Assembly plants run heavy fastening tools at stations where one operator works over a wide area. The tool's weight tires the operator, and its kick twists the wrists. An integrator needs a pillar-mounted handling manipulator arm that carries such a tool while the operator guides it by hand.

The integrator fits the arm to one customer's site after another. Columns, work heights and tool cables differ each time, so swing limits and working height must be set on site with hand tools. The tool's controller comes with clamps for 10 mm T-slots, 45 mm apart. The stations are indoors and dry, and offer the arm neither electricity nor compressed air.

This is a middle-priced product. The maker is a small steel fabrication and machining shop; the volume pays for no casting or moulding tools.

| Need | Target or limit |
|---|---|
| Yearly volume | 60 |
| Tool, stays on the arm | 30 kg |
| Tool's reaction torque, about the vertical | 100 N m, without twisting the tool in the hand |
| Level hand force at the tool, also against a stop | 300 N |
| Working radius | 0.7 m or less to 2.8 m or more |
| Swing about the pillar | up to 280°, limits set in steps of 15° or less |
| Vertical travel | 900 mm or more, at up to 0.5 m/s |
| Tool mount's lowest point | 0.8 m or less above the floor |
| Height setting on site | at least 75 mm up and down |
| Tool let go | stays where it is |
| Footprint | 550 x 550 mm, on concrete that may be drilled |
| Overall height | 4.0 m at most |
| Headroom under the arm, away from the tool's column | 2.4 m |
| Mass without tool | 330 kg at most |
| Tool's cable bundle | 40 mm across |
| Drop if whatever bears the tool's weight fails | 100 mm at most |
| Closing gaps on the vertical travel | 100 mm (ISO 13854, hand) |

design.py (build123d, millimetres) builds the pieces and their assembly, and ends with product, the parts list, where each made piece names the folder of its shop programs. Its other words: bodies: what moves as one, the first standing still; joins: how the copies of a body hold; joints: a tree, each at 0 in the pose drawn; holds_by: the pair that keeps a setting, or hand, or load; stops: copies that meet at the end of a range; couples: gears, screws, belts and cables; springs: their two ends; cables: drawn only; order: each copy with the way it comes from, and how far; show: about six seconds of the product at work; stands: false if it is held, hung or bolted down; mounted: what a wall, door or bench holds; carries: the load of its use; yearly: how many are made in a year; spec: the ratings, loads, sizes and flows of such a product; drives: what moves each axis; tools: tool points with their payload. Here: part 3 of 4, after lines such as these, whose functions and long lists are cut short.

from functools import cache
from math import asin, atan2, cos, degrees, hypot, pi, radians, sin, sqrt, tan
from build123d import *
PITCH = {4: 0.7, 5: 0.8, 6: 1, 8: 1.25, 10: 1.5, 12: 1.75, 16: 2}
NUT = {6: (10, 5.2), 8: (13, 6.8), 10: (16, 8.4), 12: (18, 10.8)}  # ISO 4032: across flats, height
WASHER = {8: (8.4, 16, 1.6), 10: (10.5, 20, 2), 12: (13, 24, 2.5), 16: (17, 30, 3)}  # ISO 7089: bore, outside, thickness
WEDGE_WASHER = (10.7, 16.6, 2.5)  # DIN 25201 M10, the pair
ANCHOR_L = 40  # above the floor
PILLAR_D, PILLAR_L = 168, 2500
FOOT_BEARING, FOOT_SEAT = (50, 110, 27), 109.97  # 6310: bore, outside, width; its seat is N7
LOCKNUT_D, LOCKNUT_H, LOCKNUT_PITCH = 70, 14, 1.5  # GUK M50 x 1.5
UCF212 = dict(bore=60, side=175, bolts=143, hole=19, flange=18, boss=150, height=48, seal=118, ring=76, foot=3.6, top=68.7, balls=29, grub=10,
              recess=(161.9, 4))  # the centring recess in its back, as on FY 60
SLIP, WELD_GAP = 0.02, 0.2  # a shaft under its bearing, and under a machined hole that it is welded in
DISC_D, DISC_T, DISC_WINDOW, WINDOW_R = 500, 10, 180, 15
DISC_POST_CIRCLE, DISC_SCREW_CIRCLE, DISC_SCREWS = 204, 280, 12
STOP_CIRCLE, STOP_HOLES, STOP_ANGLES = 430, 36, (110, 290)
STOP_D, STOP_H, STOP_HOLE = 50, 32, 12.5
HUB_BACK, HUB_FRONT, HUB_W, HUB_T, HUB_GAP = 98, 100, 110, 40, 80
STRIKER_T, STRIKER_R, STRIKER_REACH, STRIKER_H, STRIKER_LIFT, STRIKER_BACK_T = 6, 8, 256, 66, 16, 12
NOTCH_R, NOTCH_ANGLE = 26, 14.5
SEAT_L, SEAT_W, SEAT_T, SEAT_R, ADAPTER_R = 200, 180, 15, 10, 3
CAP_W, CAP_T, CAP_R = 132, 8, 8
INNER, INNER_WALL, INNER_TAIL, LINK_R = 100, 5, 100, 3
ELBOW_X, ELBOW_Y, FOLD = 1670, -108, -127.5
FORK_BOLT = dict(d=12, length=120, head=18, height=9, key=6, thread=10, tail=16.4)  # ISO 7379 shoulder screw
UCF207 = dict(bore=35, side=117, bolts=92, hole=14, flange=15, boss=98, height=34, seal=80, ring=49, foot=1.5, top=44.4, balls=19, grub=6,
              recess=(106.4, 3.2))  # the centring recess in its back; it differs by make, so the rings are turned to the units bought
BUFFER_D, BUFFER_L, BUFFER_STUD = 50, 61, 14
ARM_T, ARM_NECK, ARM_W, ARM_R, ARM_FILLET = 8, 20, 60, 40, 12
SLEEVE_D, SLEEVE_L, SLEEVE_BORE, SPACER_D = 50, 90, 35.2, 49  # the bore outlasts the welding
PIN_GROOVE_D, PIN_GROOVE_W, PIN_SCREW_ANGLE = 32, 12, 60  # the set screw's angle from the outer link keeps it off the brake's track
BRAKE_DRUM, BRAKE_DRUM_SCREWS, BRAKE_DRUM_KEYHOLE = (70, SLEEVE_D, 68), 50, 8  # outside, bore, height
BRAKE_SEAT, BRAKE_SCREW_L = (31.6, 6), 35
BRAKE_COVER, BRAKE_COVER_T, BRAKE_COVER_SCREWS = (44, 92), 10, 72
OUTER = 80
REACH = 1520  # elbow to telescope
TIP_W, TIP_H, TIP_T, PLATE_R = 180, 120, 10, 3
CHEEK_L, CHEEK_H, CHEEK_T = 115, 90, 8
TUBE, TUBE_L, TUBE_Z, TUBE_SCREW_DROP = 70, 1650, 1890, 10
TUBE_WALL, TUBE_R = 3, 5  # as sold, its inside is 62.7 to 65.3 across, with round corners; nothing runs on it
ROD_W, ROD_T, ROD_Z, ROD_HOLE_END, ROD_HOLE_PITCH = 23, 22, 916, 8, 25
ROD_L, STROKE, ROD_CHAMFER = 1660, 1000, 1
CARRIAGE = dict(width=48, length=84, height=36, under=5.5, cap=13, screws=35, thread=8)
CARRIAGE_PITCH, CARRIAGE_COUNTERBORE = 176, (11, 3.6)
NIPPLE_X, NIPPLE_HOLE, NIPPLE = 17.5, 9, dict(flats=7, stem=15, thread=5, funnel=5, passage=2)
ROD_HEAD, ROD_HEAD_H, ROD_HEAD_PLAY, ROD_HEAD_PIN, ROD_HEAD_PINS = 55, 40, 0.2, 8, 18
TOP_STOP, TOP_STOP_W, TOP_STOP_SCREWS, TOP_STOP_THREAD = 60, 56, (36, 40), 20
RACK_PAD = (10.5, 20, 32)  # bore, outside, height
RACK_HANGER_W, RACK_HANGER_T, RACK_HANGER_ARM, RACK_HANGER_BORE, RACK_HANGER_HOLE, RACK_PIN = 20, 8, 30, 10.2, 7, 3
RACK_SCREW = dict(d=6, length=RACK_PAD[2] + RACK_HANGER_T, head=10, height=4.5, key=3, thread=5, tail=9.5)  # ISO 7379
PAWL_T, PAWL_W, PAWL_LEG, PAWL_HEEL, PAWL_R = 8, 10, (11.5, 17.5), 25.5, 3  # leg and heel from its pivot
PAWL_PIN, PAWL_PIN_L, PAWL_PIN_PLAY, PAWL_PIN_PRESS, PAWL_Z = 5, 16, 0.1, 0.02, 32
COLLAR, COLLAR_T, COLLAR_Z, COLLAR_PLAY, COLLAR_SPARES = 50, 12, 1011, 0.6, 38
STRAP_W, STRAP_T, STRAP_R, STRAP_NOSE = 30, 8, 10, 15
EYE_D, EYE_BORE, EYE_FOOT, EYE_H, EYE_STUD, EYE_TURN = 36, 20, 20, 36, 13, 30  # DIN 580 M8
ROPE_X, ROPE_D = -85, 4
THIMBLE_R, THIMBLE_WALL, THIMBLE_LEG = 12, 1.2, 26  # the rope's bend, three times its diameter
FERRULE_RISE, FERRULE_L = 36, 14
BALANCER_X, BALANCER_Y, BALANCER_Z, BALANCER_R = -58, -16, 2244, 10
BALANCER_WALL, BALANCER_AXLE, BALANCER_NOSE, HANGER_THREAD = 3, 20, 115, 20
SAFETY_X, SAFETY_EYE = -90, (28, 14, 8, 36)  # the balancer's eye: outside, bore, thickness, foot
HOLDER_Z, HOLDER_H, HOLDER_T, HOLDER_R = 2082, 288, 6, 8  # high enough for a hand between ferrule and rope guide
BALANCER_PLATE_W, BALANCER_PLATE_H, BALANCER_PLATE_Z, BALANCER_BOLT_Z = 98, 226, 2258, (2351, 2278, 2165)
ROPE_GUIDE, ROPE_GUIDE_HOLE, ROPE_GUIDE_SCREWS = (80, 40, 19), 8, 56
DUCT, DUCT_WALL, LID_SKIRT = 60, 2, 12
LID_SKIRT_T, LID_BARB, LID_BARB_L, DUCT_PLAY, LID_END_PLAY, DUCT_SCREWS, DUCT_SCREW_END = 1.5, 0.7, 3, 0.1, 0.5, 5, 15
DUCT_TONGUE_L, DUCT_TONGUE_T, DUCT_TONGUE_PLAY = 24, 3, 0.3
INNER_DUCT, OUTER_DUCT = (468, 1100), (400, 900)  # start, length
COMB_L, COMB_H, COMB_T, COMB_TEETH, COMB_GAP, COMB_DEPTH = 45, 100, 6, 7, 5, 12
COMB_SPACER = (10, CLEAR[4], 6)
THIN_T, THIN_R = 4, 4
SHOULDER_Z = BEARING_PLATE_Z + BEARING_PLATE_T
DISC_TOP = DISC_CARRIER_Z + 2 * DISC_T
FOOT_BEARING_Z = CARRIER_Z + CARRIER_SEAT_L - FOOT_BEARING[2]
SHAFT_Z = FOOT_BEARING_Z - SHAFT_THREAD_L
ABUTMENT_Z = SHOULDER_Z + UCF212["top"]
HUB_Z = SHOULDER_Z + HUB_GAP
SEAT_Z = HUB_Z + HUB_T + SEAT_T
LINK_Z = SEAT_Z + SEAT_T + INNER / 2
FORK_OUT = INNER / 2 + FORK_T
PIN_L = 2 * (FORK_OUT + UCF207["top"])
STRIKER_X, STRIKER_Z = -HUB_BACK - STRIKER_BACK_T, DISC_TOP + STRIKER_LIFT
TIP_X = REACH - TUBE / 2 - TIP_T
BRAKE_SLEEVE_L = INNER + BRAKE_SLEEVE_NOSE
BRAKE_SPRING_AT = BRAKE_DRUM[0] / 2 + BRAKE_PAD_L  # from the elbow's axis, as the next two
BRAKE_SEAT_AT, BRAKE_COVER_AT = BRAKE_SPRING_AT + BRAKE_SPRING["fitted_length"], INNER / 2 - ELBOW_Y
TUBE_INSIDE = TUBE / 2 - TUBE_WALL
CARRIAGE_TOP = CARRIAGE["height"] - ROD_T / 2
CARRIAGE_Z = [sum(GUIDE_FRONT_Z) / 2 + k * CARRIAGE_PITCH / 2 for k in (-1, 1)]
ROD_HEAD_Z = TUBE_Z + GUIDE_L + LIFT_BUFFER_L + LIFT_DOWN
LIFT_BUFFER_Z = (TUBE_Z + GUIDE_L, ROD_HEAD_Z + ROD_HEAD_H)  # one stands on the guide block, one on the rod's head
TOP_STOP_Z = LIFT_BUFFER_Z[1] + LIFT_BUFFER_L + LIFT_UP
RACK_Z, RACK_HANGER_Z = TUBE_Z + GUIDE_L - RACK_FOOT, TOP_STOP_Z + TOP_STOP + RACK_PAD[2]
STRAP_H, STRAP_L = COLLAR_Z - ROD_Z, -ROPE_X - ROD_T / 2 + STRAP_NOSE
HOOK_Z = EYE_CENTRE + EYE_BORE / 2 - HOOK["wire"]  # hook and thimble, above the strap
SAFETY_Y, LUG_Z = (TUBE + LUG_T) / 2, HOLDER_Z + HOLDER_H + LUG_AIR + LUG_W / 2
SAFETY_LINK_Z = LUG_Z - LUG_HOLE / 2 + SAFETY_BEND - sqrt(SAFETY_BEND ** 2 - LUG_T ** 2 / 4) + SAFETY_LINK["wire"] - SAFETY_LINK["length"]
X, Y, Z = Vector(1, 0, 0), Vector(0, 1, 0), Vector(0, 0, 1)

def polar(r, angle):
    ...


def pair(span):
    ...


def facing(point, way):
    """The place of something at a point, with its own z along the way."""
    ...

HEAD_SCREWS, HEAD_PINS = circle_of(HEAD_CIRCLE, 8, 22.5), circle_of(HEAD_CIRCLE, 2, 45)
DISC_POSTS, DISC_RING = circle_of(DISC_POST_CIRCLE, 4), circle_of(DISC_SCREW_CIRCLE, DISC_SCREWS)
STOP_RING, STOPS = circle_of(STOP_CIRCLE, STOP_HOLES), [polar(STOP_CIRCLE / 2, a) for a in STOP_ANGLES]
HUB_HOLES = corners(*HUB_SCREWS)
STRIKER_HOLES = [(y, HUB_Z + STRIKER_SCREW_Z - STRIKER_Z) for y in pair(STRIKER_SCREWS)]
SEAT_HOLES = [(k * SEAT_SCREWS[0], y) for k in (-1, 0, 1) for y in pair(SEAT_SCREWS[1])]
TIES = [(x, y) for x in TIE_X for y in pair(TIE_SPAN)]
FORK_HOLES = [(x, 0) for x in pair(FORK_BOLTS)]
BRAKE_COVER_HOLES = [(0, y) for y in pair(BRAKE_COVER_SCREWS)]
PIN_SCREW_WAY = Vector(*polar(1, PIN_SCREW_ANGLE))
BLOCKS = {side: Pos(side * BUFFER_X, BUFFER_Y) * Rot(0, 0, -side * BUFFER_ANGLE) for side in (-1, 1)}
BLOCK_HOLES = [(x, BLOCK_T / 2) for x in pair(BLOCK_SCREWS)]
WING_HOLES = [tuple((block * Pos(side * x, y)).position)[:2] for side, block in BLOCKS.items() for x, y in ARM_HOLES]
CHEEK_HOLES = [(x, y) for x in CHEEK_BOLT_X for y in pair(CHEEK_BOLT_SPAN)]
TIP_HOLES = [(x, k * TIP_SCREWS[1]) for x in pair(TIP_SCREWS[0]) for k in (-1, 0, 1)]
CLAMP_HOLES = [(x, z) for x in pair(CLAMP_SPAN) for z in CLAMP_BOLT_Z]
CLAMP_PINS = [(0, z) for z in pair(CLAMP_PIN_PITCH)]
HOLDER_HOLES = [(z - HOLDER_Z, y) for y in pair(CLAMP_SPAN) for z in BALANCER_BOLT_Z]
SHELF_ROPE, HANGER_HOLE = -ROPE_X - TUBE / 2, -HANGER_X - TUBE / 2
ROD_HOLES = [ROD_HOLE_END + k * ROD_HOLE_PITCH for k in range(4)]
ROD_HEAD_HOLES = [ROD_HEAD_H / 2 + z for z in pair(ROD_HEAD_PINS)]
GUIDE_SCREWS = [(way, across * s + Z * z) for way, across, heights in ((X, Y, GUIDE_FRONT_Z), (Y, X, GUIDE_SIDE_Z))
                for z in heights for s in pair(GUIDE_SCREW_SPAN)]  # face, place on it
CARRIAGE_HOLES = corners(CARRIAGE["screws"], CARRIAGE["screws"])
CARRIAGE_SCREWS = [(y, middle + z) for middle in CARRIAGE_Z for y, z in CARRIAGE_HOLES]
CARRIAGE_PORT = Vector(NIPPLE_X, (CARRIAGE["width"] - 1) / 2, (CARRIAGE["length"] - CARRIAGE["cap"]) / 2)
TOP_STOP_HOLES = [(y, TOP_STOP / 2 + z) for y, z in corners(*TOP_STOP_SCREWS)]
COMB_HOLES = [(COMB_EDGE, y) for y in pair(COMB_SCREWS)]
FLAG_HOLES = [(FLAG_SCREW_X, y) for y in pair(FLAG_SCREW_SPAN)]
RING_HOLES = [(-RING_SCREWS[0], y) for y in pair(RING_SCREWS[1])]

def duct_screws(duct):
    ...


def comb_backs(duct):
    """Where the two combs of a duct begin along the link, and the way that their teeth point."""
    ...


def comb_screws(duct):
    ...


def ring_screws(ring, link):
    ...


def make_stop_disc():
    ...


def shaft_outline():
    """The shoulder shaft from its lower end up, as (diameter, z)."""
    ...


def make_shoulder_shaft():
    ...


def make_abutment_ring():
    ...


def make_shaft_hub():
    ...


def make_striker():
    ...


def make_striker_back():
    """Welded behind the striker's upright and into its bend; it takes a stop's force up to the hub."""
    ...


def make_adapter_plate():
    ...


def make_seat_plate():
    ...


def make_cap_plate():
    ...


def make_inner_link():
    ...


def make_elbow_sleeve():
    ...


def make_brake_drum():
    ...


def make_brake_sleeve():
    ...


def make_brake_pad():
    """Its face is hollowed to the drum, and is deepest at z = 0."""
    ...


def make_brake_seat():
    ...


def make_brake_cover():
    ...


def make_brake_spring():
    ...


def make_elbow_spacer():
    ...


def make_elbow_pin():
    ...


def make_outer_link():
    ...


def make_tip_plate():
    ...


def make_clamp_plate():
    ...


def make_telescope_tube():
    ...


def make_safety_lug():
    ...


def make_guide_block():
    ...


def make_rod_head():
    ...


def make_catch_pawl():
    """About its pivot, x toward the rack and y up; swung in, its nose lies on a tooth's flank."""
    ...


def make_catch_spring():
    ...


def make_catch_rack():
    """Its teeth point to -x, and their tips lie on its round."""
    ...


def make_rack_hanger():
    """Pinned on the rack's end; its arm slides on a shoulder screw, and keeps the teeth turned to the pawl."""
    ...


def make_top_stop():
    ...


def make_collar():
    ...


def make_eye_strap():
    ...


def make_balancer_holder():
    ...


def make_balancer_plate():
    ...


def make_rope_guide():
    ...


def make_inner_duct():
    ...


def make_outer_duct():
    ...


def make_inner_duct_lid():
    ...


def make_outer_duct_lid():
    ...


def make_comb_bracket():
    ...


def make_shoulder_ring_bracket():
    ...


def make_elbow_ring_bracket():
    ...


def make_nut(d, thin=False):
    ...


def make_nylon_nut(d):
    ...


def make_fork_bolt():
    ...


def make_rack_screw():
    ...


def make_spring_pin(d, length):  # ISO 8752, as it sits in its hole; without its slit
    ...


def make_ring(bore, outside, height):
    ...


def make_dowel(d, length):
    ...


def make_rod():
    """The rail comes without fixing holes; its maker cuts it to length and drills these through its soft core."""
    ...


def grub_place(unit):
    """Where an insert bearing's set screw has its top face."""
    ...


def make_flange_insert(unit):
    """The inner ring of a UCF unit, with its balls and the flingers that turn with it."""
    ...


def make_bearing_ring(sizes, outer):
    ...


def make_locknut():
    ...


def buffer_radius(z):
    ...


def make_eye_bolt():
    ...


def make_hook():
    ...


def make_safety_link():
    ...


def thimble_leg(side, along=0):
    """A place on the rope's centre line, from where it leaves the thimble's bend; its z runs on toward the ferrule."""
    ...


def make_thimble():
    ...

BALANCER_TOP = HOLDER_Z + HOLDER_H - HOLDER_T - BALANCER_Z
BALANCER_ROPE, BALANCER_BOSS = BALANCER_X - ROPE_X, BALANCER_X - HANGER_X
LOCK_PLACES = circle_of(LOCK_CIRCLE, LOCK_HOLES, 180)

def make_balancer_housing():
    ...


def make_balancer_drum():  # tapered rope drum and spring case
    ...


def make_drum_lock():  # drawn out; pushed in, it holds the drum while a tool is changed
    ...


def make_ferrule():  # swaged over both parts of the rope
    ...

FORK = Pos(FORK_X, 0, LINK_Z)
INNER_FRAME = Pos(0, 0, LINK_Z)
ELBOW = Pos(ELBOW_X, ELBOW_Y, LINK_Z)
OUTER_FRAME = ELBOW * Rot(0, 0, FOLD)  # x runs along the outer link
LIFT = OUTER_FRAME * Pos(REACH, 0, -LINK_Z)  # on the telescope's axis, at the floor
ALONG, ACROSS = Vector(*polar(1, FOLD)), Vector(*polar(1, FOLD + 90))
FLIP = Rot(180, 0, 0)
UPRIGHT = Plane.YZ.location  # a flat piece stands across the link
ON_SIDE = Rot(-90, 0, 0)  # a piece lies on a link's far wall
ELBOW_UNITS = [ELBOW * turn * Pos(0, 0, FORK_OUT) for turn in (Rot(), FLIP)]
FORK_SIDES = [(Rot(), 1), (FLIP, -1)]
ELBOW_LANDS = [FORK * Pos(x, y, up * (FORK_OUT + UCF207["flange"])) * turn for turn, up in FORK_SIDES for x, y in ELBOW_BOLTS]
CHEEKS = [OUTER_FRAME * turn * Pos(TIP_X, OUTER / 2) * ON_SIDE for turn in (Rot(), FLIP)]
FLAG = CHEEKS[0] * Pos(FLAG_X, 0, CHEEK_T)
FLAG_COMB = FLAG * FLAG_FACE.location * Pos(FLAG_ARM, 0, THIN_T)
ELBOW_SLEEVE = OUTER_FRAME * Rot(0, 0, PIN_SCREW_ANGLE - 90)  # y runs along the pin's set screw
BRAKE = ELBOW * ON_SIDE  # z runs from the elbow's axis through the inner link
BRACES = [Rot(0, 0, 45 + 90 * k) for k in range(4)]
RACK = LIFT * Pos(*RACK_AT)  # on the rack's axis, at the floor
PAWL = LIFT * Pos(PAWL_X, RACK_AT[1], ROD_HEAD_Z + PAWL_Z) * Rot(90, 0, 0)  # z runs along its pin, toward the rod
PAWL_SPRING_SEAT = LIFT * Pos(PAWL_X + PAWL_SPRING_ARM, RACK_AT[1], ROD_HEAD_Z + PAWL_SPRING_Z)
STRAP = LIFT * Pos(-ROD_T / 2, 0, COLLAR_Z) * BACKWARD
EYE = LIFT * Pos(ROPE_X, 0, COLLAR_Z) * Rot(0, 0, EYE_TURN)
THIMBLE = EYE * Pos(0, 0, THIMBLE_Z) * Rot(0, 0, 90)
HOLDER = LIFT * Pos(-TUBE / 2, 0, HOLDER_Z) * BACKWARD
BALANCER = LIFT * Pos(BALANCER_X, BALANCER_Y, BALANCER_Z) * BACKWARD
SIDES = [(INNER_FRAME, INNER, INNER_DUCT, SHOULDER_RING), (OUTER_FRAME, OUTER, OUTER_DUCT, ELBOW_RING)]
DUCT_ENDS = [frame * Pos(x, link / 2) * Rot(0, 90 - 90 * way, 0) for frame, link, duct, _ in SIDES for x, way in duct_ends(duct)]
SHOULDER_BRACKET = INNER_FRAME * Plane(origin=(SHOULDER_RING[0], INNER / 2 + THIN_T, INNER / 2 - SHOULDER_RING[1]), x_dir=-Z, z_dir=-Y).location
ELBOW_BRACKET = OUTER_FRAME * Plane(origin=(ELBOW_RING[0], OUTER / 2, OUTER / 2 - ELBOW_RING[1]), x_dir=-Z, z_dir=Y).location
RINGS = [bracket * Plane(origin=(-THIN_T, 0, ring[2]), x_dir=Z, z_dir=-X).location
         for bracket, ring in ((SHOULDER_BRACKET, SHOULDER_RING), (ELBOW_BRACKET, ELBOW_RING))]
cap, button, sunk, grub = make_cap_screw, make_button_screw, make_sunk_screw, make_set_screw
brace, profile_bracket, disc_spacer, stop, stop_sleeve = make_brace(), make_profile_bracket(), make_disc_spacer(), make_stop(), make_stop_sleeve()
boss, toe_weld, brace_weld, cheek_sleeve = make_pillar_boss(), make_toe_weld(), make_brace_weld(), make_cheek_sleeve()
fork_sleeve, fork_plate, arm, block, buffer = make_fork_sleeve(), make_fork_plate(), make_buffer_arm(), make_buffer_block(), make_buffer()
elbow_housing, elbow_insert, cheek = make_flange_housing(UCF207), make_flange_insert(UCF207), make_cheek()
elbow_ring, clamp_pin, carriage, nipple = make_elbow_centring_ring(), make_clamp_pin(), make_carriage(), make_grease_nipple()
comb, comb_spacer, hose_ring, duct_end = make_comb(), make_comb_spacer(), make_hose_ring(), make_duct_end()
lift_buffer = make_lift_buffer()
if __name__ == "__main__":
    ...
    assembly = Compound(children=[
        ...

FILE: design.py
        Pos(0, 0, DISC_TOP - DISC_T) * make_stop_disc(),  # Stop disc-1
        *[Pos(x, y, DISC_TOP) * cap(12, 55) for x, y in DISC_POSTS],  # Post screw
        *[Pos(x, y, DISC_TOP) * cap(6, 20) for x, y in DISC_RING],  # Disc screw
        *[Pos(x, y, DISC_TOP) * stop for x, y in STOPS],  # Stop
        *[Pos(x, y, DISC_TOP) * stop_sleeve for x, y in STOPS],  # Stop sleeve
        *[Pos(x, y, DISC_TOP + STOP_H) * make_ring(*WASHER[12]) for x, y in STOPS],  # Stop washer
        *[Pos(x, y, DISC_TOP + STOP_H + WASHER[12][2]) * cap(12, 60) for x, y in STOPS],  # Stop screw
        *[Pos(x, y, DISC_TOP - DISC_T) * FLIP * make_nylon_nut(12) for x, y in STOPS],  # Stop nut

        Pos(0, 0, SHAFT_Z) * make_shoulder_shaft(),  # Shoulder shaft-1
        Pos(0, 0, ABUTMENT_Z) * make_abutment_ring(),  # Abutment ring-1
        Pos(0, 0, SHOULDER_Z) * make_flange_insert(UCF212),  # Shoulder bearing insert-1
        Pos(0, 0, SHOULDER_Z) * grub_place(UCF212) * grub(10, 10),  # Shoulder set screw-1
        Pos(0, 0, FOOT_BEARING_Z) * make_bearing_ring(FOOT_BEARING, False),  # Foot bearing inner ring-1
        Pos(0, 0, FOOT_BEARING_Z - LOCKNUT_H) * make_locknut(),  # Locknut-1
        Pos(0, 0, HUB_Z) * make_shaft_hub(),  # Shaft hub-1
        Pos(0, 0, STRIKER_Z) * make_striker(),  # Striker-1
        Pos(STRIKER_X, 0, STRIKER_Z) * UPRIGHT * make_striker_back(),  # Striker back-1
        *[facing((STRIKER_X - STRIKER_T, y, STRIKER_Z + z), -X) * cap(8, 30) for y, z in STRIKER_HOLES],  # Striker screw
        Pos(0, 0, HUB_Z + HUB_T) * make_adapter_plate(),  # Adapter plate-1
        *[Pos(x, y, SEAT_Z) * sunk(12, 40) for x, y in HUB_HOLES],  # Adapter screw
        Pos(0, 0, SEAT_Z) * make_seat_plate(),  # Seat plate-1
        *[Pos(x, y, SEAT_Z + SEAT_T) * cap(12, 30) for x, y in SEAT_HOLES],  # Seat screw
        INNER_FRAME * make_inner_link(),  # Inner link-1
        INNER_FRAME * Pos(0, 0, INNER / 2) * make_cap_plate(),  # Cap plate-1
        *[INNER_FRAME * Pos(x, y, INNER / 2 + CAP_T) * cap(10, 120) for x, y in TIES],  # Tie bolt
        *[FORK * Pos(x, y, -INNER / 2) * fork_sleeve for x, y in FORK_HOLES],  # Fork sleeve
        *[FORK * Pos(0, 0, z) * fork_plate for z in (INNER / 2, -FORK_OUT)],  # Fork plate
        *[FORK * Pos(x, y, FORK_OUT) * make_fork_bolt() for x, y in FORK_HOLES],  # Fork bolt
        *[FORK * Pos(x, y, -FORK_OUT) * FLIP * make_ring(*WASHER[10]) for x, y in FORK_HOLES],  # Fork washer
        *[FORK * Pos(x, y, -FORK_OUT - WASHER[10][2]) * FLIP * make_nut(10) for x, y in FORK_HOLES],  # Fork nut
        *[FORK * place * Pos(0, 0, z + ARM_T / 2) * Rot(0, 90 - 90 * side, 0) * Pos(0, 0, -ARM_T / 2) * arm for z in (FORK_OUT, -FORK_OUT - ARM_T) for side, place in BLOCKS.items()],  # Buffer arm
        *[FORK * Pos(x, y, up * (FORK_OUT + ARM_T)) * turn * cap(8, 16) for turn, up in FORK_SIDES for x, y in WING_HOLES],  # Arm screw
        *[FORK * place * block for place in BLOCKS.values()],  # Buffer block
        *[FORK * place * Pos(x, y, up * (FORK_OUT + ARM_T)) * turn * cap(6, 20) for turn, up in FORK_SIDES for place in BLOCKS.values() for x, y in BLOCK_HOLES],  # Block screw
        *[FORK * place * Rot(90, 0, 0) * buffer for place in BLOCKS.values()],  # Buffer
        *[place * elbow_ring for place in ELBOW_UNITS],  # Elbow centring ring
        *[place * elbow_housing for place in ELBOW_UNITS],  # Elbow bearing housing
        *[place * make_ring(*WASHER[12]) for place in ELBOW_LANDS],  # Elbow bearing washer
        *[place * Pos(0, 0, WASHER[12][2]) * cap(12, 30) for place in ELBOW_LANDS],  # Elbow bearing screw
        BRAKE * Pos(0, 0, BRAKE_COVER_AT - BRAKE_SLEEVE_L) * make_brake_sleeve(),  # Brake sleeve-1
        BRAKE * Pos(0, 0, BRAKE_DRUM[0] / 2) * make_brake_pad(),  # Brake pad-1
        BRAKE * Pos(0, 0, BRAKE_SPRING_AT) * make_brake_spring(),  # Brake spring-1
        BRAKE * Pos(0, 0, BRAKE_SEAT_AT) * make_brake_seat(),  # Brake seat-1
        BRAKE * Pos(0, 0, BRAKE_COVER_AT) * make_brake_cover(),  # Brake cover-1
        *[BRAKE * Pos(x, y, BRAKE_COVER_AT + BRAKE_COVER_T) * cap(6, 16) for x, y in BRAKE_COVER_HOLES],  # Brake cover screw
        BRAKE * Pos(0, 0, BRAKE_SEAT_AT + BRAKE_SEAT[1] + BRAKE_SCREW_L) * grub(12, BRAKE_SCREW_L),  # Brake screw-1
        BRAKE * Pos(0, 0, BRAKE_COVER_AT + BRAKE_COVER_T) * make_nut(12, thin=True),  # Brake nut-1

        OUTER_FRAME * make_outer_link(),  # Outer link-1
        ELBOW_SLEEVE * Pos(0, 0, -SLEEVE_L / 2) * make_elbow_sleeve(),  # Elbow sleeve-1
        OUTER_FRAME * Pos(0, 0, -PIN_L / 2) * make_elbow_pin(),  # Elbow pin-1
        ELBOW_SLEEVE * facing((0, PIN_GROOVE_D / 2 + 10, 0), Y) * grub(6, 10),  # Pin set screw-1
        ELBOW * FLIP * Pos(0, 0, SLEEVE_L / 2) * make_elbow_spacer(),  # Elbow spacer-1
        *[place * Rot(0, 0, 90 - 90 * up) * elbow_insert for place, up in zip(ELBOW_UNITS, (1, -1))],  # Elbow bearing insert
        *[place * Rot(0, 0, 90 - 90 * up) * grub_place(UCF207) * grub(6, 6) for place, up in zip(ELBOW_UNITS, (1, -1))],  # Elbow set screw
        OUTER_FRAME * Pos(0, 0, -BRAKE_DRUM[2] / 2) * make_brake_drum(),  # Brake drum-1
        *[OUTER_FRAME * facing(((WELD_GAP - SLEEVE_D) / 2 - 10, 0, z), -X) * grub(6, 10) for z in pair(BRAKE_DRUM_SCREWS)],  # Brake drum screw
        *[place * cheek for place in CHEEKS],  # Cheek
        *[CHEEKS[0] * Pos(x, y, -OUTER) * cheek_sleeve for x, y in CHEEK_HOLES],  # Cheek sleeve
        *[place * Pos(x, y, CHEEK_T) * make_ring(*WASHER[8]) for place in CHEEKS for x, y in CHEEK_HOLES],  # Cheek washer
        *[CHEEKS[0] * Pos(x, y, CHEEK_T + WASHER[8][2]) * cap(8, 110) for x, y in CHEEK_HOLES],  # Cheek bolt
        *[CHEEKS[1] * Pos(x, y, CHEEK_T + WASHER[8][2]) * make_nut(8) for x, y in CHEEK_HOLES],  # Cheek nut
        OUTER_FRAME * Pos(TIP_X, 0) * UPRIGHT * make_tip_plate(),  # Tip plate-1
        *[OUTER_FRAME * facing((TIP_X, y, z), X) * clamp_pin for y, z in CLAMP_PINS],  # Clamp pin
        *[OUTER_FRAME * facing((TIP_X - CHEEK_T, y, z), -X) * cap(8, 16) for y, z in TIP_HOLES],  # Tip screw
        LIFT * Pos(TUBE / 2, 0, LINK_Z) * UPRIGHT * make_clamp_plate(),  # Clamp plate-1
        *[LIFT * facing((TUBE / 2 + TIP_T, y, LINK_Z + z), X) * cap(8, 90) for y, z in CLAMP_HOLES],  # Clamp bolt
        LIFT * Pos(0, 0, TUBE_Z) * make_telescope_tube(),  # Telescope tube-1
        LIFT * Pos(SAFETY_X, TUBE / 2, LUG_Z) * ON_SIDE * make_safety_lug(),  # Safety lug-1
        *[LIFT * facing(way * TUBE / 2 + Z * (TUBE_Z + TUBE_L - TUBE_SCREW_DROP), way) * cap(6, 10) for way in (Y, -Y)],  # End screw
        *[LIFT * facing(way * (TUBE / 2 - TUBE_WALL) + Z * (TUBE_Z + TUBE_L - TUBE_SCREW_DROP), -way) * make_nut(6) for way in (Y, -Y)],  # End nut
        LIFT * Pos(0, 0, TUBE_Z) * make_guide_block(),  # Guide block-1
        *[LIFT * facing(way * TUBE / 2 + place + Z * TUBE_Z, way) * button(5, 10) for way, place in GUIDE_SCREWS],  # Guide screw
        *[LIFT * Pos(0, 0, TUBE_Z + z) * carriage for z in CARRIAGE_Z],  # Carriage
        *[LIFT * facing((TUBE_INSIDE - CARRIAGE_COUNTERBORE[1], y, TUBE_Z + z), X) * button(6, 10) for y, z in CARRIAGE_SCREWS],  # Carriage screw
        *[LIFT * facing(CARRIAGE_PORT + Z * (TUBE_Z + z), Y) * nipple for z in CARRIAGE_Z],  # Grease nipple
        *[LIFT * Pos(0, 0, z) * lift_buffer for z in LIFT_BUFFER_Z],  # Lift buffer
        LIFT * Pos(-TUBE_INSIDE, 0, TOP_STOP_Z) * make_top_stop(),  # Top stop-1
        *[LIFT * facing((-TUBE / 2, y, TOP_STOP_Z + z), -X) * cap(8, 20) for y, z in TOP_STOP_HOLES],  # Top stop screw
        RACK * Pos(0, 0, RACK_Z) * make_catch_rack(),  # Catch rack-1
        RACK * Pos(0, 0, TOP_STOP_Z + TOP_STOP) * make_ring(*RACK_PAD),  # Rack pad-1
        RACK * Pos(0, 0, RACK_HANGER_Z) * make_rack_hanger(),  # Rack hanger-1
        RACK * facing((-RACK_HANGER_W / 2, 0, RACK_HANGER_Z + RACK_HANGER_T / 2), X) * make_spring_pin(RACK_PIN, RACK_HANGER_W),  # Rack pin-1
        RACK * Pos(0, -RACK_HANGER_ARM, RACK_HANGER_Z + RACK_HANGER_T) * make_rack_screw(),  # Rack screw-1
        HOLDER * make_balancer_holder(),  # Balancer holder-1
        LIFT * Pos(TUBE / 2, 0, BALANCER_PLATE_Z) * UPRIGHT * make_balancer_plate(),  # Balancer plate-1
        *[HOLDER * Pos(x, y, -TUBE - HOLDER_T) * FLIP * cap(8, 90) for x, y in HOLDER_HOLES],  # Holder bolt
        *[HOLDER * Pos(x, y, HOLDER_T) * make_nut(8) for x, y in HOLDER_HOLES],  # Holder nut
        BALANCER * make_balancer_housing(),  # Balancer housing-1
        BALANCER * make_balancer_drum(),  # Balancer drum-1
        BALANCER * Pos(*LOCK_PLACES[0]) * make_drum_lock(),  # Drum lock-1
        LIFT * Pos(SAFETY_X, SAFETY_Y, SAFETY_LINK_Z) * Rot(0, 0, 90) * make_safety_link(),  # Safety link-1
        HOLDER * facing((HOLDER_H, 0, HANGER_HOLE), X) * make_ring(*WEDGE_WASHER),  # Hanger washer-1
        HOLDER * facing((HOLDER_H + WEDGE_WASHER[2], 0, HANGER_HOLE), X) * cap(10, 25),  # Hanger screw-1
        LIFT * Pos(ROPE_X, 0, HOLDER_Z - ROPE_GUIDE[2]) * Rot(0, 0, 90) * make_rope_guide(),  # Rope guide-1
        *[LIFT * facing((ROPE_X, y, HOLDER_Z - ROPE_GUIDE[2]), -Z) * cap(6, 25) for y in pair(ROPE_GUIDE_SCREWS)],  # Rope guide screw

        LIFT * Pos(0, 0, ROD_Z) * make_rod(),  # Rod-1
        LIFT * Pos(0, 0, ROD_HEAD_Z) * make_rod_head(),  # Rod head-1
        *[LIFT * facing((-ROD_HEAD / 2, 0, ROD_HEAD_Z + z), X) * make_spring_pin(ROD_HEAD_PIN, ROD_HEAD) for z in ROD_HEAD_HOLES],  # Rod head pin
        PAWL * Pos(0, 0, -PAWL_T / 2) * make_catch_pawl(),  # Catch pawl-1
        PAWL * Pos(0, 0, -PAWL_PIN_L / 2) * make_dowel(PAWL_PIN, PAWL_PIN_L),  # Pawl pin-1
        PAWL_SPRING_SEAT * make_catch_spring(),  # Catch spring-1
        LIFT * Pos(0, 0, COLLAR_Z) * make_collar(),  # Collar-1
        LIFT * facing((-ROD_T / 2 - 12, 0, COLLAR_Z + COLLAR_T / 2), -X) * grub(6, 12),  # Collar set screw-1
        STRAP * make_eye_strap(),  # Eye strap-1
        LIFT * facing((ROD_T / 2, 0, ROD_Z + ROD_HOLES[1]), X) * sunk(6, 30),  # Strap sunk screw-1
        STRAP * Pos(ROD_HOLES[2] - STRAP_H, 0, STRAP_T) * cap(6, 20),  # Strap screw-1
        EYE * make_eye_bolt(),  # Eye bolt-1
        EYE * Pos(0, 0, -STRAP_T) * FLIP * make_nut(8, thin=True),  # Eye nut-1
        EYE * Pos(0, 0, HOOK_Z) * make_hook(),  # Hook-1
        THIMBLE * make_thimble(),  # Thimble-1
        THIMBLE * Pos(0, 0, FERRULE_RISE) * make_ferrule(),  # Ferrule-1

        INNER_FRAME * Pos(INNER_DUCT[0], INNER / 2) * make_inner_duct(),  # Inner duct-1
        INNER_FRAME * Pos(INNER_DUCT[0], INNER / 2) * make_inner_duct_lid(),  # Inner duct lid-1
        OUTER_FRAME * Pos(OUTER_DUCT[0], OUTER / 2) * make_outer_duct(),  # Outer duct-1
        OUTER_FRAME * Pos(OUTER_DUCT[0], OUTER / 2) * make_outer_duct_lid(),  # Outer duct lid-1
        *[frame * facing((duct[0] + x, link / 2 + DUCT_WALL, 0), Y) * button(4, 6) for frame, link, duct, _ in SIDES for x in duct_screws(duct)[1:-1]],  # Duct screw
        *[place * duct_end for place in DUCT_ENDS],  # Duct end
        *[place * facing((DUCT_SCREW_END, DUCT_WALL + DUCT_TONGUE_T, 0), Y) * button(4, 10) for place in DUCT_ENDS],  # Duct end screw
        *[frame * Pos(back, link / 2 + COMB_SPACER[2]) * ON_SIDE * Rot(0, 0, 90 - 90 * way) * comb for frame, link, duct, _ in SIDES for back, way in comb_backs(duct)],  # Comb
        FLAG_COMB * comb,  # Comb-5
        *[frame * facing((x, link / 2, z), Y) * comb_spacer for frame, link, duct, _ in SIDES for x, z in comb_screws(duct)],  # Comb spacer
        *[frame * facing((x, link / 2 + COMB_SPACER[2] + COMB_T, z), Y) * button(4, 16) for frame, link, duct, _ in SIDES for x, z in comb_screws(duct)],  # Comb screw
        FLAG * make_comb_bracket(),  # Comb bracket-1
        *[FLAG * Pos(x, y, THIN_T) * button(4, 10) for x, y in FLAG_HOLES],  # Comb bracket screw
        *[FLAG_COMB * Pos(x, y, COMB_T) * button(4, 10) for x, y in COMB_HOLES],  # Tip comb screw
        SHOULDER_BRACKET * make_shoulder_ring_bracket(),  # Shoulder ring bracket-1
        ELBOW_BRACKET * make_elbow_ring_bracket(),  # Elbow ring bracket-1
        *[frame * facing((x, link / 2 + THIN_T, z), Y) * button(4, 8) for frame, link, _, ring in SIDES for x, z in ring_screws(ring, link)],  # Ring bracket screw
        *[place * hose_ring for place in RINGS],  # Hose ring
        *[place * Pos(x, y, COMB_T) * button(4, 10) for place in RINGS for x, y in RING_HOLES],  # Hose ring screw
    ])


# ---------------------------------------------------------------- The product
def some(name, last, first=1):
    return [f"{name}-{k}" for k in range(first, last + 1)]


def where(frame, x=0, y=0, z=0):
    return list((frame * Pos(x, y, z)).position)


def axis_of(frame):
    return list(Plane(frame).z_dir)


def put(copies, way=None, travel=0):
    step = {"put": [copies] if isinstance(copies, str) else copies}
    return step if way is None else {**step, "from": list(way), "travel": travel}


def made(material, finish):
    return {"material": material, "finish": finish}


def bought(name, finish="zinc steel", **more):
    return {"bought": name, "finish": finish, **more}


def thread(male, d, start, end, pitch=None):
    return [{"male": male, "d": d, "pitch": pitch or PITCH[d], "from": list(start), "to": list(end)}]


def grub_thread(unit):
    place = grub_place(unit)
    return thread(False, unit["grub"], where(place), where(place, z=-unit["grub"]))

def elbow_stop(side):
    """The outer link's angle at which its side meets a buffer."""
    points = [(FORK * BLOCKS[side] * Pos(s * buffer_radius(z), -z)).position - ELBOW.position
              for z in (BUFFER_L * (1 - (k / 200) ** 2) for k in range(200)) for s in (-1, 1)]
    return side * min(degrees(atan2(side * p.X, -p.Y) - asin(OUTER / 2 / p.length)) for p in points) - 90


# The stops go into any of the disc's holes, and two holes apart they leave 311 degrees; the range is that of the stops as drawn
STRIKER_HALF = NOTCH_ANGLE - degrees((NOTCH_R - STOP_D / 2) / (STOP_CIRCLE / 2))
SHOULDER_RANGE = [round(STOP_ANGLES[0] - 180 + STRIKER_HALF, 2), round(STOP_ANGLES[1] - 180 - STRIKER_HALF, 2)]
ELBOW_RANGE = [round(elbow_stop(side) - FOLD, 2) for side in (-1, 1)]
FULL_REACH = hypot(ELBOW_X + polar(REACH, elbow_stop(1))[0], ELBOW_Y + polar(REACH, elbow_stop(1))[1])
# The arm carries one tool, which stays on the rod; it does not pick up or set down work. A tool under 24 kg takes the balancer with a weaker spring.
PAYLOAD_KG = 30
HAND = 300

S235, S355, TURNING, ALU = "mild steel S235", "structural steel S355", "free-cutting steel 11SMnPb30", "aluminium 6061-T6"
ALLOY = "alloy steel 42CrMo4"  # as sold, quenched and tempered
STONE, SLATE, SAGE, PALE, GREY, TEAL, DARK = (f"#{c} paint" for c in ("bcbdb8", "748486", "a6b1a8", "c6c4ca", "8a9295", "708081", "606568"))
BLUE, BLACK, YELLOW = "#2026be paint", "blackened steel", "#c09a30 zinc steel"

MADE = {
    "Base plate": made(S235, STONE), "Pillar": made(S355, SLATE), "Pillar boss": made(S355, SLATE),
    "Brace": made(S235, STONE), "Head flange": made(S235, SLATE),
    "Slot profile": made("aluminium 6063-T6", "anodised aluminium"), "Profile bracket": made(ALU, DARK),
    "Bearing plate": made(S235, SAGE), "Bearing carrier": made(S355, SAGE), "Disc spacer": made(TURNING, "zinc steel"),
    "Shoulder centring ring": made(S355, BLACK), "Elbow centring ring": made(S355, BLACK),
    "Disc carrier": made(S235, "zinc steel"), "Stop disc": made(S235, "#585858 paint"), "Stop sleeve": made(TURNING, "zinc steel"),
    "Shoulder shaft": {**made(ALLOY, SAGE), "threads": thread(True, FOOT_BEARING[0], (0, 0, 0), (0, 0, shaft_outline()[2][1]), LOCKNUT_PITCH)},
    "Abutment ring": made(S355, BLACK),
    "Shaft hub": made(S355, SAGE), "Striker": made(S235, SAGE), "Striker back": made(S355, SAGE), "Adapter plate": made(S355, "#c0c6ca paint"),
    "Seat plate": made(S355, SAGE), "Cap plate": made(S355, SAGE), "Inner link": made(S355, PALE), "Fork sleeve": made(S355, PALE),
    "Fork plate": made(S355, SAGE), "Buffer arm": made(S235, SAGE), "Buffer block": made(ALU, PALE),
    "Outer link": made(S355, PALE), "Elbow sleeve": made(S355, PALE), "Elbow pin": made(ALLOY, BLACK),
    "Elbow spacer": made(TURNING, "zinc steel"), "Cheek sleeve": made(S355, PALE),
    "Brake sleeve": made(S355, PALE), "Brake pad": made("phenolic laminate", "#6b4226 plastic"), "Brake spring": made("spring steel", BLACK),
    "Brake drum": made(S355, BLACK), "Brake seat": made(TURNING, "zinc steel"), "Brake cover": made(S235, PALE),
    "Clamp pin": made(ALLOY, BLACK), "Safety lug": made(S355, GREY),
    "Cheek": made(S235, DARK), "Tip plate": made(S235, DARK), "Clamp plate": made(S235, DARK), "Telescope tube": made(S355, GREY),
    "Guide block": made(S235, BLACK), "Rod head": made(ALU, "anodised aluminium"), "Top stop": made(ALU, "aluminium"), "Collar": made(ALU, "#747c82 paint"),
    "Eye strap": made(S235, SAGE), "Balancer holder": made(S235, TEAL), "Balancer plate": made(S235, TEAL),
    "Rope guide": made(ALU, "black anodised aluminium"),
    "Inner duct": made("PVC", "#5a5f60 plastic"), "Inner duct lid": made("PVC", "#404445 plastic"),
    "Outer duct": made("PVC", "#96a294 plastic"), "Outer duct lid": made("PVC", "#7c877c plastic"), "Duct end": made("PA12", "#404445 plastic"),
    "Comb": made("acetal (POM)", "#b42424 plastic"), "Comb spacer": made(ALU, "aluminium"), "Comb bracket": made(S235, PALE),
    "Shoulder ring bracket": made(S235, PALE), "Elbow ring bracket": made(S235, PALE), "Hose ring": made("acetal (POM)", "black plastic"),
    "Catch pawl": made("wear steel 450 HB", BLACK), "Catch spring": made("stainless steel 304", "steel"),
    "Catch rack": made(ALLOY, BLACK), "Rack hanger": made(S235, BLACK),
}
UCF212_NAME, UCF207_NAME = (f"flange bearing unit {size}, sealed, with centring recess" for size in ("UCF212", "UCF207"))
FOOT_NAME = "ball bearing 6310-2RS 50 x 110 x 27"
GUIDE_NAME = ("profile rail linear guide, size 25: two sealed ball carriages 48 x 36 x 84 with side grease ports, "
              f"on a rail 23 x 22, {ROD_L} long, drilled to order")
BALANCER_NAME = "spring balancer 30 to 40 kg, 1.5 m of rope, with tapered drum, worm tensioner, safety catch, snap-back arrest and drum lock"
BEAD = bought("fillet weld of MAG filler wire ISO 14341 G3Si1", "#85858f paint", material="steel")
BOUGHT = {
    "Foot weld": BEAD, "Toe weld": BEAD, "Brace weld": BEAD,
    "Anchor": bought("floor anchor stud M12", material="steel", threads=thread(True, 12, (0, 0, 0), (0, 0, ANCHOR_L))),
    "Anchor washer": bought("large washer DIN 440 M12", material="steel", grams=43), "Anchor nut": bought("ISO4032 M12"),
    "Levelling screw": bought("ISO4026 M12x20", BLACK), "Bracket screw": bought("ISO4762 M10x65"),
    "Profile screw": bought("low head cap screw DIN 7984 M12 x 30", material="steel", grams=33, threads=thread(True, 12, (0, 0, 0), (0, 0, -30))),
    "Head pin": bought("spring pin ISO 8752 10 x 30", BLACK, material="spring steel"), "Head screw": bought("ISO4762 M12x35"),
    "Shoulder bearing housing": bought(UCF212_NAME, BLUE, material="cast iron", grams=3100),
    "Shoulder bearing insert": bought(UCF212_NAME, "#1c1c1c steel", material="steel", grams=1100, threads=grub_thread(UCF212)),
    "Shoulder set screw": bought("ISO4026 M10x10", BLACK), "Shoulder bearing washer": bought("ISO7089 M16"),
    "Shoulder bearing screw": bought("ISO4762 M16x40"),
    "Foot bearing outer ring": bought(FOOT_NAME, "steel", material="steel", grams=620),
    "Foot bearing inner ring": bought(FOOT_NAME, "steel", material="steel", grams=460),
    "Locknut": bought("self-locking shaft nut GUK M50x1.5", material="steel", grams=180,
                      threads=thread(False, FOOT_BEARING[0], (0, 0, 0), (0, 0, LOCKNUT_H), LOCKNUT_PITCH)),
    "Post screw": bought("ISO4762 M12x55"), "Disc screw": bought("ISO4762 M6x20"),
    "Stop": bought("polyurethane tube 50 x 22, 32 long, 95 Shore A", "#cf2020 plastic", material="polyurethane rubber", grams=60),
    "Stop washer": bought("ISO7089 M12"), "Stop screw": bought("ISO4762 M12x60"), "Stop nut": bought("ISO7040 M12"),
    "Striker screw": bought("ISO4762 M8x30"),
    "Adapter screw": bought("ISO10642 M12x40"), "Seat screw": bought("ISO4762 M12x30"), "Tie bolt": bought("ISO4762 M10x120"),
    "Fork bolt": bought("shoulder screw ISO 7379 12 x 120, M10, class 12.9", "steel", material="steel", grams=130,
                        threads=thread(True, 10, (0, 0, -FORK_BOLT["length"]), (0, 0, -FORK_BOLT["length"] - FORK_BOLT["tail"]))),
    "Fork washer": bought("ISO7089 M10"), "Fork nut": bought("ISO4032 M10"),
    "Arm screw": bought("ISO4762 M8x16"), "Block screw": bought("ISO4762 M6x20"),
    "Buffer": bought("parabolic rubber buffer 50 x 61 with M8 stud", "#566c78 rubber", material="rubber",
                     grams=110, threads=thread(True, 8, (0, 0, 0), (0, 0, -BUFFER_STUD))),
    "Elbow bearing housing": bought(UCF207_NAME, BLUE, material="cast iron", grams=1100),
    "Elbow bearing insert": bought(UCF207_NAME, "#1c1c1c steel", material="steel", grams=370, threads=grub_thread(UCF207)),
    "Elbow bearing washer": bought("ISO7089 M12"), "Elbow bearing screw": bought("ISO4762 M12x30"), "Elbow set screw": bought("ISO4026 M6x6", BLACK),
    "Pin set screw": bought("ISO4026 M6x10", BLACK), "Brake drum screw": bought("ISO4026 M6x10", BLACK),
    "Brake cover screw": bought("ISO4762 M6x16"), "Brake screw": bought(f"ISO4026 M12x{BRAKE_SCREW_L}", BLACK), "Brake nut": bought("ISO4035 M12"),
    "Cheek bolt": bought("ISO4762 M8x110 class 10.9"), "Cheek washer": bought("ISO7089 M8 hardened"),
    "Cheek nut": bought("full-height hexagon nut ISO 4032 M8, class 10", YELLOW, material="steel", threads=thread(False, 8, (0, 0, 0), (0, 0, NUT[8][1]))),
    "Tip screw": bought("ISO4762 M8x16"), "Clamp bolt": bought("ISO4762 M8x90"),
    "End screw": bought("ISO4762 M6x10"), "End nut": bought("ISO4032 M6"), "Guide screw": bought("ISO7380 M5x10", BLACK),
    "Rod": bought(GUIDE_NAME, "#a0a0a0 steel", material="steel", grams=6000,
                  threads=[t for z in ROD_HOLES if z != ROD_HOLES[1] for t in thread(False, 6, (-ROD_T / 2, 0, z), (ROD_T / 2, 0, z))]),
    "Carriage": bought(GUIDE_NAME, "steel", material="steel", grams=450,
                       threads=[t for y, z in CARRIAGE_HOLES for t in thread(False, 6, (CARRIAGE_TOP, y, z), (CARRIAGE_TOP - CARRIAGE["thread"], y, z))]
                       + thread(False, 6, CARRIAGE_PORT, CARRIAGE_PORT - Y * (NIPPLE["thread"] + 1))),
    "Grease nipple": bought("flush grease nipple DIN 3405, M6, on a hexagon stem 15 long", material="steel",
                            threads=thread(True, 6, (0, 0, 0), (0, 0, -NIPPLE["thread"]))),
    "Carriage screw": bought("ISO7380 M6x10", BLACK), "Top stop screw": bought("ISO4762 M8x20"),
    "Lift buffer": bought("cellular polyurethane buffer 56 x 34 x 100, 650 kg/m3, grooved to order", "#d8c078 rubber",
                          material="polyurethane rubber", grams=100),
    "Rack pad": bought("polyurethane tube 20 x 10.5, 32 long, 95 Shore A", "#d8c078 rubber", material="polyurethane rubber", grams=9),
    "Rack pin": bought("spring pin ISO 8752 3 x 20", BLACK, material="spring steel"),
    "Rack screw": bought("shoulder screw ISO 7379 6 x 40, M5, class 12.9", "steel", material="steel", grams=12,
                         threads=thread(True, 5, (0, 0, -RACK_SCREW["length"]), (0, 0, -RACK_SCREW["length"] - RACK_SCREW["tail"]))),
    "Pawl pin": bought("hardened dowel pin ISO 8734 5 m6 x 16", "steel", material="steel"),
    "Holder bolt": bought("ISO4762 M8x90"), "Holder nut": bought("ISO4032 M8", YELLOW),
    "Balancer housing": bought(BALANCER_NAME, "#b8b7b8 paint", material="aluminium", grams=2200,
                               threads=thread(False, 10, (BALANCER_TOP, -BALANCER_Y, BALANCER_BOSS),
                                              (BALANCER_TOP - HANGER_THREAD, -BALANCER_Y, BALANCER_BOSS))),
    "Balancer drum": bought(BALANCER_NAME, "steel", material="steel", grams=5800),
    "Drum lock": bought(BALANCER_NAME, "black plastic", material="steel", grams=40),
    "Safety link": bought("quick link DIN 56927, 6 mm chain link with screw gate", material="steel", grams=35),
    "Hanger washer": bought("wedge-locking washer pair DIN 25201 M10", material="steel", grams=2),
    "Hanger screw": bought("ISO4762 M10x25"), "Rope guide screw": bought("ISO4762 M6x25", BLACK),
    "Rod head pin": bought("spring pin ISO 8752 8 x 55", BLACK, material="spring steel"),
    "Collar set screw": bought("ISO4026 M6x12", BLACK), "Eye nut": bought("ISO4035 M8"),
    "Strap sunk screw": bought("ISO10642 M6x30"), "Strap screw": bought("ISO4762 M6x20"),
    "Eye bolt": bought("eye bolt DIN 580 M8", "#6c7474 steel", material="steel", grams=60, threads=thread(True, 8, (0, 0, 0), (0, 0, -EYE_STUD))),
    "Hook": bought("snap hook DIN 5299 D 80 x 8, with screw gate", material="steel", grams=70),
    "Thimble": bought("wire rope thimble DIN 6899, size 4", material="steel"),
    "Ferrule": bought("wire rope ferrule EN 13411-3, size 4", "aluminium", material="aluminium"),
    "Duct screw": bought("ISO7380 M4x6"), "Duct end screw": bought("ISO7380 M4x10"),
    "Comb screw": bought("ISO7380 M4x16"), "Comb bracket screw": bought("ISO7380 M4x10"),
    "Tip comb screw": bought("ISO7380 M4x10"), "Ring bracket screw": bought("ISO7380 M4x8"), "Hose ring screw": bought("ISO7380 M4x10"),
}


def on_lift(way):
    return ALONG * way.X + ACROSS * way.Y + Z * way.Z


def duct_screws_of(k):
    """The screws between the ends of one link's duct."""
    return some("Duct screw", (DUCT_SCREWS - 2) * (k + 1), (DUCT_SCREWS - 2) * k + 1)


def cable_way_steps(k, name, bracket, way):
    """Duct, combs and hose ring of one link."""
    return [put(f"{name} duct-1", way, 70), put(duct_screws_of(k), way, 80),
            *(put(f"Duct end-{n + 1}", -Plane(DUCT_ENDS[n]).x_dir, 40) for n in (2 * k, 2 * k + 1)),
            put(some("Duct end screw", 2 * k + 2, 2 * k + 1), way, 80),
            put(some("Comb spacer", 4 * k + 4, 4 * k + 1), way, 30), put(some("Comb", 2 * k + 2, 2 * k + 1), way, 30),
            put(some("Comb screw", 4 * k + 4, 4 * k + 1), way, 40),
            {"group": bracket, "steps": [put(f"{bracket} bracket-1"), put(f"Hose ring-{k + 1}", Z, 20),
                                         put(some("Hose ring screw", 2 * k + 2, 2 * k + 1), Z, 20)]},
            put(f"@{bracket}", way, 120), put(some("Ring bracket screw", 2 * k + 2, 2 * k + 1), way, 20)]


# Weldments are coated before anything is fitted to them. Clamped faces, the lands under screw heads, seats and the brake's drum are masked.
# Screws are class 8.8 or better and go in with medium threadlocker, unless a nut or washer locks them; the joins leave that out
# Torques in N m: cheek bolts 35, which is 24 kN against their nuts' proof load of 38; stop screws 50, for their locknuts;
# and, for the plates under them, bracket screws 25, tie bolts 20, clamp bolts 15, holder bolts 8.
ORDER = [
    put("Base plate-1"), put("Pillar-1", Z, 50), put("Foot weld-1", Z, PILLAR_L), put(some("Pillar boss", 2), -Y, 30),
    *(put(f"Brace-{k + 1}", (Plane(place).x_dir + Z).normalized(), 100) for k, place in enumerate(BRACES)),
    put(some("Toe weld", 8), Z, 20), put(some("Brace weld", 8), Z, 200),
    put("Head flange-1", Z, 50), put(some("Levelling screw", 4), Z, 40),
    put(some("Anchor", 4), Z, 60), put(some("Anchor washer", 4), Z, 40), put(some("Anchor nut", 4), Z, 40),
    {"group": "profile", "steps": [put("Slot profile-1"), put("Profile bracket-1", -Z, 30), put("Profile bracket-2", Z, 30),
                                   put(some("Profile screw", 2), -Z, 50), put(some("Profile screw", 4, 3), Z, 50)]},
    put("@profile", -Y, 100), put(some("Bracket screw", 2), -Y, 80),
    {"group": "shoulder", "steps": [
        put("Bearing plate-1"), put("Bearing carrier-1", -Z, 40), put(some("Head pin", 2), -Z, 40),
        put(["Foot bearing outer ring-1", "Foot bearing inner ring-1"], -Z, 60),
        put("Shoulder centring ring-1", Z, 30), put(["Shoulder bearing housing-1", "Shoulder bearing insert-1"], Z, 80),
        put(some("Shoulder bearing washer", 4), Z, 60), put(some("Shoulder bearing screw", 4), Z, 80),
        put(some("Disc spacer", 4), Z, 80), put("Disc carrier-1", Z, 80), put("Stop disc-1", Z, 80),
        put(some("Disc screw", DISC_SCREWS), Z, 40), put(some("Post screw", 4), Z, 80), put("Abutment ring-1", Z, 20),
        {"group": "shaft", "steps": [put("Shaft hub-1"), put("Shoulder shaft-1", -Z, 50)]}, put("@shaft", Z, 480),
        put("Shoulder set screw-1", Y, 40), put("Locknut-1", -Z, 40)]},
    put("@shoulder", Z, 400), *({"put": [f"Head screw-{k}"], "path": [[0, 0, -50], [2 * x, 2 * y, 0]]} for k, (x, y) in enumerate(HEAD_SCREWS, 1)),
    {"group": "striker", "steps": [put("Striker-1"), put("Striker back-1", X, 20)]}, put("@striker", -X, 160), put(some("Striker screw", 2), -X, 40),
    put(some("Stop sleeve", 2), Z, 50), put(some("Stop", 2), Z, 50), put(some("Stop washer", 2), Z, 20), put(some("Stop screw", 2), Z, 80),
    put(some("Stop nut", 2), -Z, 30),
    put("Adapter plate-1", Z, 30), put(some("Adapter screw", 4), Z, 60), put("Seat plate-1", Z, 30), put(some("Seat screw", 6), Z, 50),
    # The elbow is stacked on the bench from its lower plate up, and the whole boom is lifted onto the seat.
    {"group": "boom", "steps": [
        put("Fork plate-2"), put("Elbow centring ring-2", -Z, 30), put(["Elbow bearing housing-2", "Elbow bearing insert-2"], -Z, 50),
        put(some("Elbow bearing washer", 8, 5), -Z, 40), put(some("Elbow bearing screw", 8, 5), -Z, 50),
        put("Elbow pin-1", Z, 70), put("Elbow set screw-2", Y, 30), put("Elbow spacer-1", Z, 180),
        {"group": "forearm", "steps": [
            put("Outer link-1"), put("Brake drum-1", -ALONG, 80), put("Elbow sleeve-1", Z, 100), put(some("Cheek sleeve", 6), ACROSS, 90),
            put(some("Brake drum screw", 2), -ALONG, 20),
            {"group": "tip", "steps": [put("Tip plate-1"), put(some("Clamp pin", 2), -ALONG, 20),
                                       put(some("Cheek", 2), -ALONG, 30), put(some("Tip screw", 6), -ALONG, 30)]},
            put("@tip", ALONG, 130), put(some("Cheek washer", 6), ACROSS, 20), put(some("Cheek bolt", 6), ACROSS, 130),
            put(some("Cheek washer", 12, 7), -ACROSS, 20), put(some("Cheek nut", 6), -ACROSS, 30),
            *cable_way_steps(1, "Outer", "Elbow ring", ACROSS),
            {"group": "tip comb", "steps": [put("Comb bracket-1"), put("Comb-5", axis_of(FLAG_COMB), 20),
                                            put(some("Tip comb screw", 2), axis_of(FLAG_COMB), 20)]},
            put("@tip comb", ACROSS, 80), put(some("Comb bracket screw", 2), ACROSS, 20)]},
        put("@forearm", Z, 170), put("Pin set screw-1", on_lift(PIN_SCREW_WAY), 50),
        {"group": "upper arm", "steps": [put("Inner link-1"), put(some("Fork sleeve", 2), Z, 110), put("Brake sleeve-1", Y, 120),
                                         *cable_way_steps(0, "Inner", "Shoulder ring", Y)]},
        put("@upper arm", Y, 120), put("Fork plate-1", Z, 70),
        put(some("Fork bolt", 2), Z, 160), put(some("Fork washer", 2), -Z, 30), put(some("Fork nut", 2), -Z, 30),
        put("Elbow centring ring-1", Z, 60), put(["Elbow bearing housing-1", "Elbow bearing insert-1"], Z, 50),
        put(some("Elbow bearing washer", 4), Z, 40), put(some("Elbow bearing screw", 4), Z, 50), put("Elbow set screw-1", Y, 30),
        put(some("Buffer arm", 2), Z, 30), put(some("Arm screw", 6), Z, 40),
        put(some("Buffer arm", 4, 3), -Z, 30), put(some("Arm screw", 12, 7), -Z, 40),
        put(some("Buffer block", 2), -Y, 60), put(some("Block screw", 4), Z, 40), put(some("Block screw", 8, 5), -Z, 40),
        *(put(f"Buffer-{k + 1}", -Plane(place).y_dir, 30) for k, place in enumerate(BLOCKS.values()))]},
    put("@boom", Z, 200), put("Cap plate-1", Z, 30), put(some("Tie bolt", 6), Z, 140),
    # The brake goes in from outside, as it does when its pad is changed; the cover closes on the slack spring, and the screw then presses it.
    put("Brake pad-1", Y, 140), put("Brake spring-1", Y, 80), put("Brake seat-1", Y, 30), put("Brake cover-1", Y, 20),
    put(some("Brake cover screw", 2), Y, 30), put("Brake screw-1", Y, 40), put("Brake nut-1", Y, 20),
    {"group": "telescope", "steps": [
        put("Telescope tube-1"), put("Safety lug-1", ACROSS, 20), put("Top stop-1", Z, 140), put(some("Top stop screw", 4), -ALONG, 30),
        {"group": "slide", "steps": [
            put("Guide block-1"), put(["Rod-1", *some("Carriage", 2)], -Z, 700), put(some("Carriage screw", len(CARRIAGE_SCREWS)), ALONG, 20),
            {"group": "head", "steps": [put("Rod head-1"), put("Catch spring-1", Z, 40), put("Catch pawl-1", Z, 40), put("Pawl pin-1", ACROSS, 20)]},
            put("Lift buffer-1", Z, 420), put("@head", Z, 80), put(some("Rod head pin", 2), ALONG, 70), put("Lift buffer-2", Z, 40)]},
        put("@slide", -Z, 800), *(put(f"Guide screw-{k}", on_lift(way), 20) for k, (way, _) in enumerate(GUIDE_SCREWS, 1)),
        # The rack goes in from above; with the rod pushed up, the head leads it down into the guide block.
        {"group": "rack", "steps": [put("Catch rack-1"), put("Rack hanger-1", Z, 20), put("Rack pin-1", ALONG, 30)]},
        put("Rack pad-1", Z, 70), put("@rack", Z, 1400), put("Rack screw-1", Z, 80),
        put(some("Grease nipple", 2), ACROSS, 30), put("Collar-1", -Z, 120), put("Collar set screw-1", -ALONG, 20),
        put("Eye strap-1", -ALONG, 40), put("Strap sunk screw-1", ALONG, 40), put("Strap screw-1", -ALONG, 30), put("Eye bolt-1", Z, 30),
        put("Eye nut-1", -Z, 20),
        put("End screw-1", ACROSS, 20), put("End screw-2", -ACROSS, 20), put("End nut-1", -ACROSS, 15), put("End nut-2", ACROSS, 15),
        put("Balancer holder-1", -ALONG, 40), put("Balancer plate-1", ALONG, 40),
        put(some("Holder bolt", 6), ALONG, 110), put(some("Holder nut", 6), -ALONG, 20),
        put(["Balancer housing-1", "Balancer drum-1", "Drum lock-1"], -ALONG, 140), put("Hanger washer-1", Z, 20), put("Hanger screw-1", Z, 40),
        {"put": ["Safety link-1"], "in_place": "opened"},
        # The balancer comes with thimble, ferrule and hook on its rope; the rope is laid into the shelf, and the hook into the eye.
        {"put": ["Hook-1"], "in_place": "opened"}, {"put": ["Thimble-1"], "in_place": "threaded"}, put("Ferrule-1", Z, 60),
        put("Rope guide-1", -ALONG, 50), put(some("Rope guide screw", 2), -Z, 40)]},
    put("@telescope", ALONG, 250), put("Clamp plate-1", ALONG, 30), put(some("Clamp bolt", 6), ALONG, 110),
    put("Inner duct lid-1", Y, 20), put("Outer duct lid-1", ACROSS, 20),
]

INNER_BODY = ["Shoulder shaft-1", "Abutment ring-1", "Shoulder bearing insert-1", "Shoulder set screw-1",
              "Foot bearing inner ring-1", "Locknut-1", "Shaft hub-1", "Striker-1", "Striker back-1",
              *some("Striker screw", 2), "Adapter plate-1", *some("Adapter screw", 4), "Seat plate-1",
              *some("Seat screw", 6), "Inner link-1", "Cap plate-1",
              *some("Tie bolt", 6), *some("Fork sleeve", 2), *some("Fork washer", 2), *some("Fork plate", 2),
              *some("Fork bolt", 2), *some("Fork nut", 2), *some("Buffer arm", 4),
              *some("Arm screw", 12), *some("Buffer block", 2), *some("Block screw", 8), *some("Buffer", 2), *some("Elbow bearing housing", 2),
              *some("Elbow centring ring", 2), *some("Elbow bearing washer", 8), *some("Elbow bearing screw", 8),
              "Brake sleeve-1", "Brake pad-1", "Brake spring-1", "Brake seat-1", "Brake cover-1", *some("Brake cover screw", 2),
              "Brake screw-1", "Brake nut-1", "Inner duct-1", "Inner duct lid-1",
              *duct_screws_of(0), *some("Duct end", 2), *some("Duct end screw", 2), *some("Comb", 2), *some("Comb spacer", 4),
              *some("Comb screw", 4), "Shoulder ring bracket-1", *some("Ring bracket screw", 2), "Hose ring-1", *some("Hose ring screw", 2)]
OUTER_BODY = ["Outer link-1", "Elbow sleeve-1", "Elbow pin-1", "Pin set screw-1", "Elbow spacer-1", *some("Elbow bearing insert", 2),
              *some("Elbow set screw", 2), *some("Cheek", 2), *some("Cheek sleeve", 6), *some("Cheek washer", 12),
              *some("Cheek bolt", 6), *some("Cheek nut", 6), "Brake drum-1", *some("Brake drum screw", 2),
              "Tip plate-1", *some("Clamp pin", 2), *some("Tip screw", 6), "Clamp plate-1",
              *some("Clamp bolt", 6), "Telescope tube-1", *some("End screw", 2), *some("End nut", 2),
              "Guide block-1", *some("Guide screw", len(GUIDE_SCREWS)), *some("Carriage", 2), *some("Carriage screw", len(CARRIAGE_SCREWS)),
              *some("Grease nipple", 2), "Lift buffer-1", "Top stop-1", *some("Top stop screw", 4), "Balancer holder-1", "Safety lug-1", "Safety link-1",
              "Catch rack-1", "Rack pad-1", "Rack hanger-1", "Rack pin-1", "Rack screw-1",
              "Balancer plate-1", *some("Holder bolt", 6), *some("Holder nut", 6),
              "Balancer housing-1", "Hanger washer-1", "Hanger screw-1", "Rope guide-1", *some("Rope guide screw", 2), "Outer duct-1",
              "Outer duct lid-1", *duct_screws_of(1), *some("Duct end", 4, 3), *some("Duct end screw", 4, 3),
              *some("Comb", 5, 3), *some("Comb spacer", 8, 5), *some("Comb screw", 8, 5), "Comb bracket-1",
              *some("Comb bracket screw", 2), *some("Tip comb screw", 2),
              "Elbow ring bracket-1", *some("Ring bracket screw", 4, 3), "Hose ring-2", *some("Hose ring screw", 4, 3)]
ROD_BODY = ["Rod-1", "Rod head-1", *some("Rod head pin", 2), "Pawl pin-1", "Catch spring-1", "Lift buffer-2", "Collar-1", "Collar set screw-1",
            "Eye strap-1", "Strap sunk screw-1", "Strap screw-1", "Eye bolt-1", "Eye nut-1", "Hook-1", "Thimble-1", "Ferrule-1"]
ROPE_EYE = [[THIMBLE * Pos(ROPE_D / 2, 0, FERRULE_RISE + z) * FLIP for z in (FERRULE_L, 0)],
            [THIMBLE * thimble_leg(1, z) * FLIP for z in (THIMBLE_LEG, 0)],
            [THIMBLE * Rot(0, a, 0) * Pos(THIMBLE_R, 0) * FLIP for a in (45, 90, 135)],
            [THIMBLE * thimble_leg(-1, z) for z in (0, THIMBLE_LEG)],
            [THIMBLE * Pos(-ROPE_D / 2, 0, FERRULE_RISE + z) for z in (0, FERRULE_L)]]  # down through the ferrule, round the thimble and back

product = {
    "name": "Pillar-mounted folding handling arm with balanced telescope",
    "yearly": 60,
    "pieces": {**{name: {"folder": name.lower().replace(" ", "_"), **piece} for name, piece in MADE.items()}, **BOUGHT},
    "bodies": {"pillar": ["Base plate-1"], "inner link": INNER_BODY, "outer link": OUTER_BODY, "rod": ROD_BODY, "drum": ["Balancer drum-1"],
               "drum lock": ["Drum lock-1"], "pawl": ["Catch pawl-1"]},
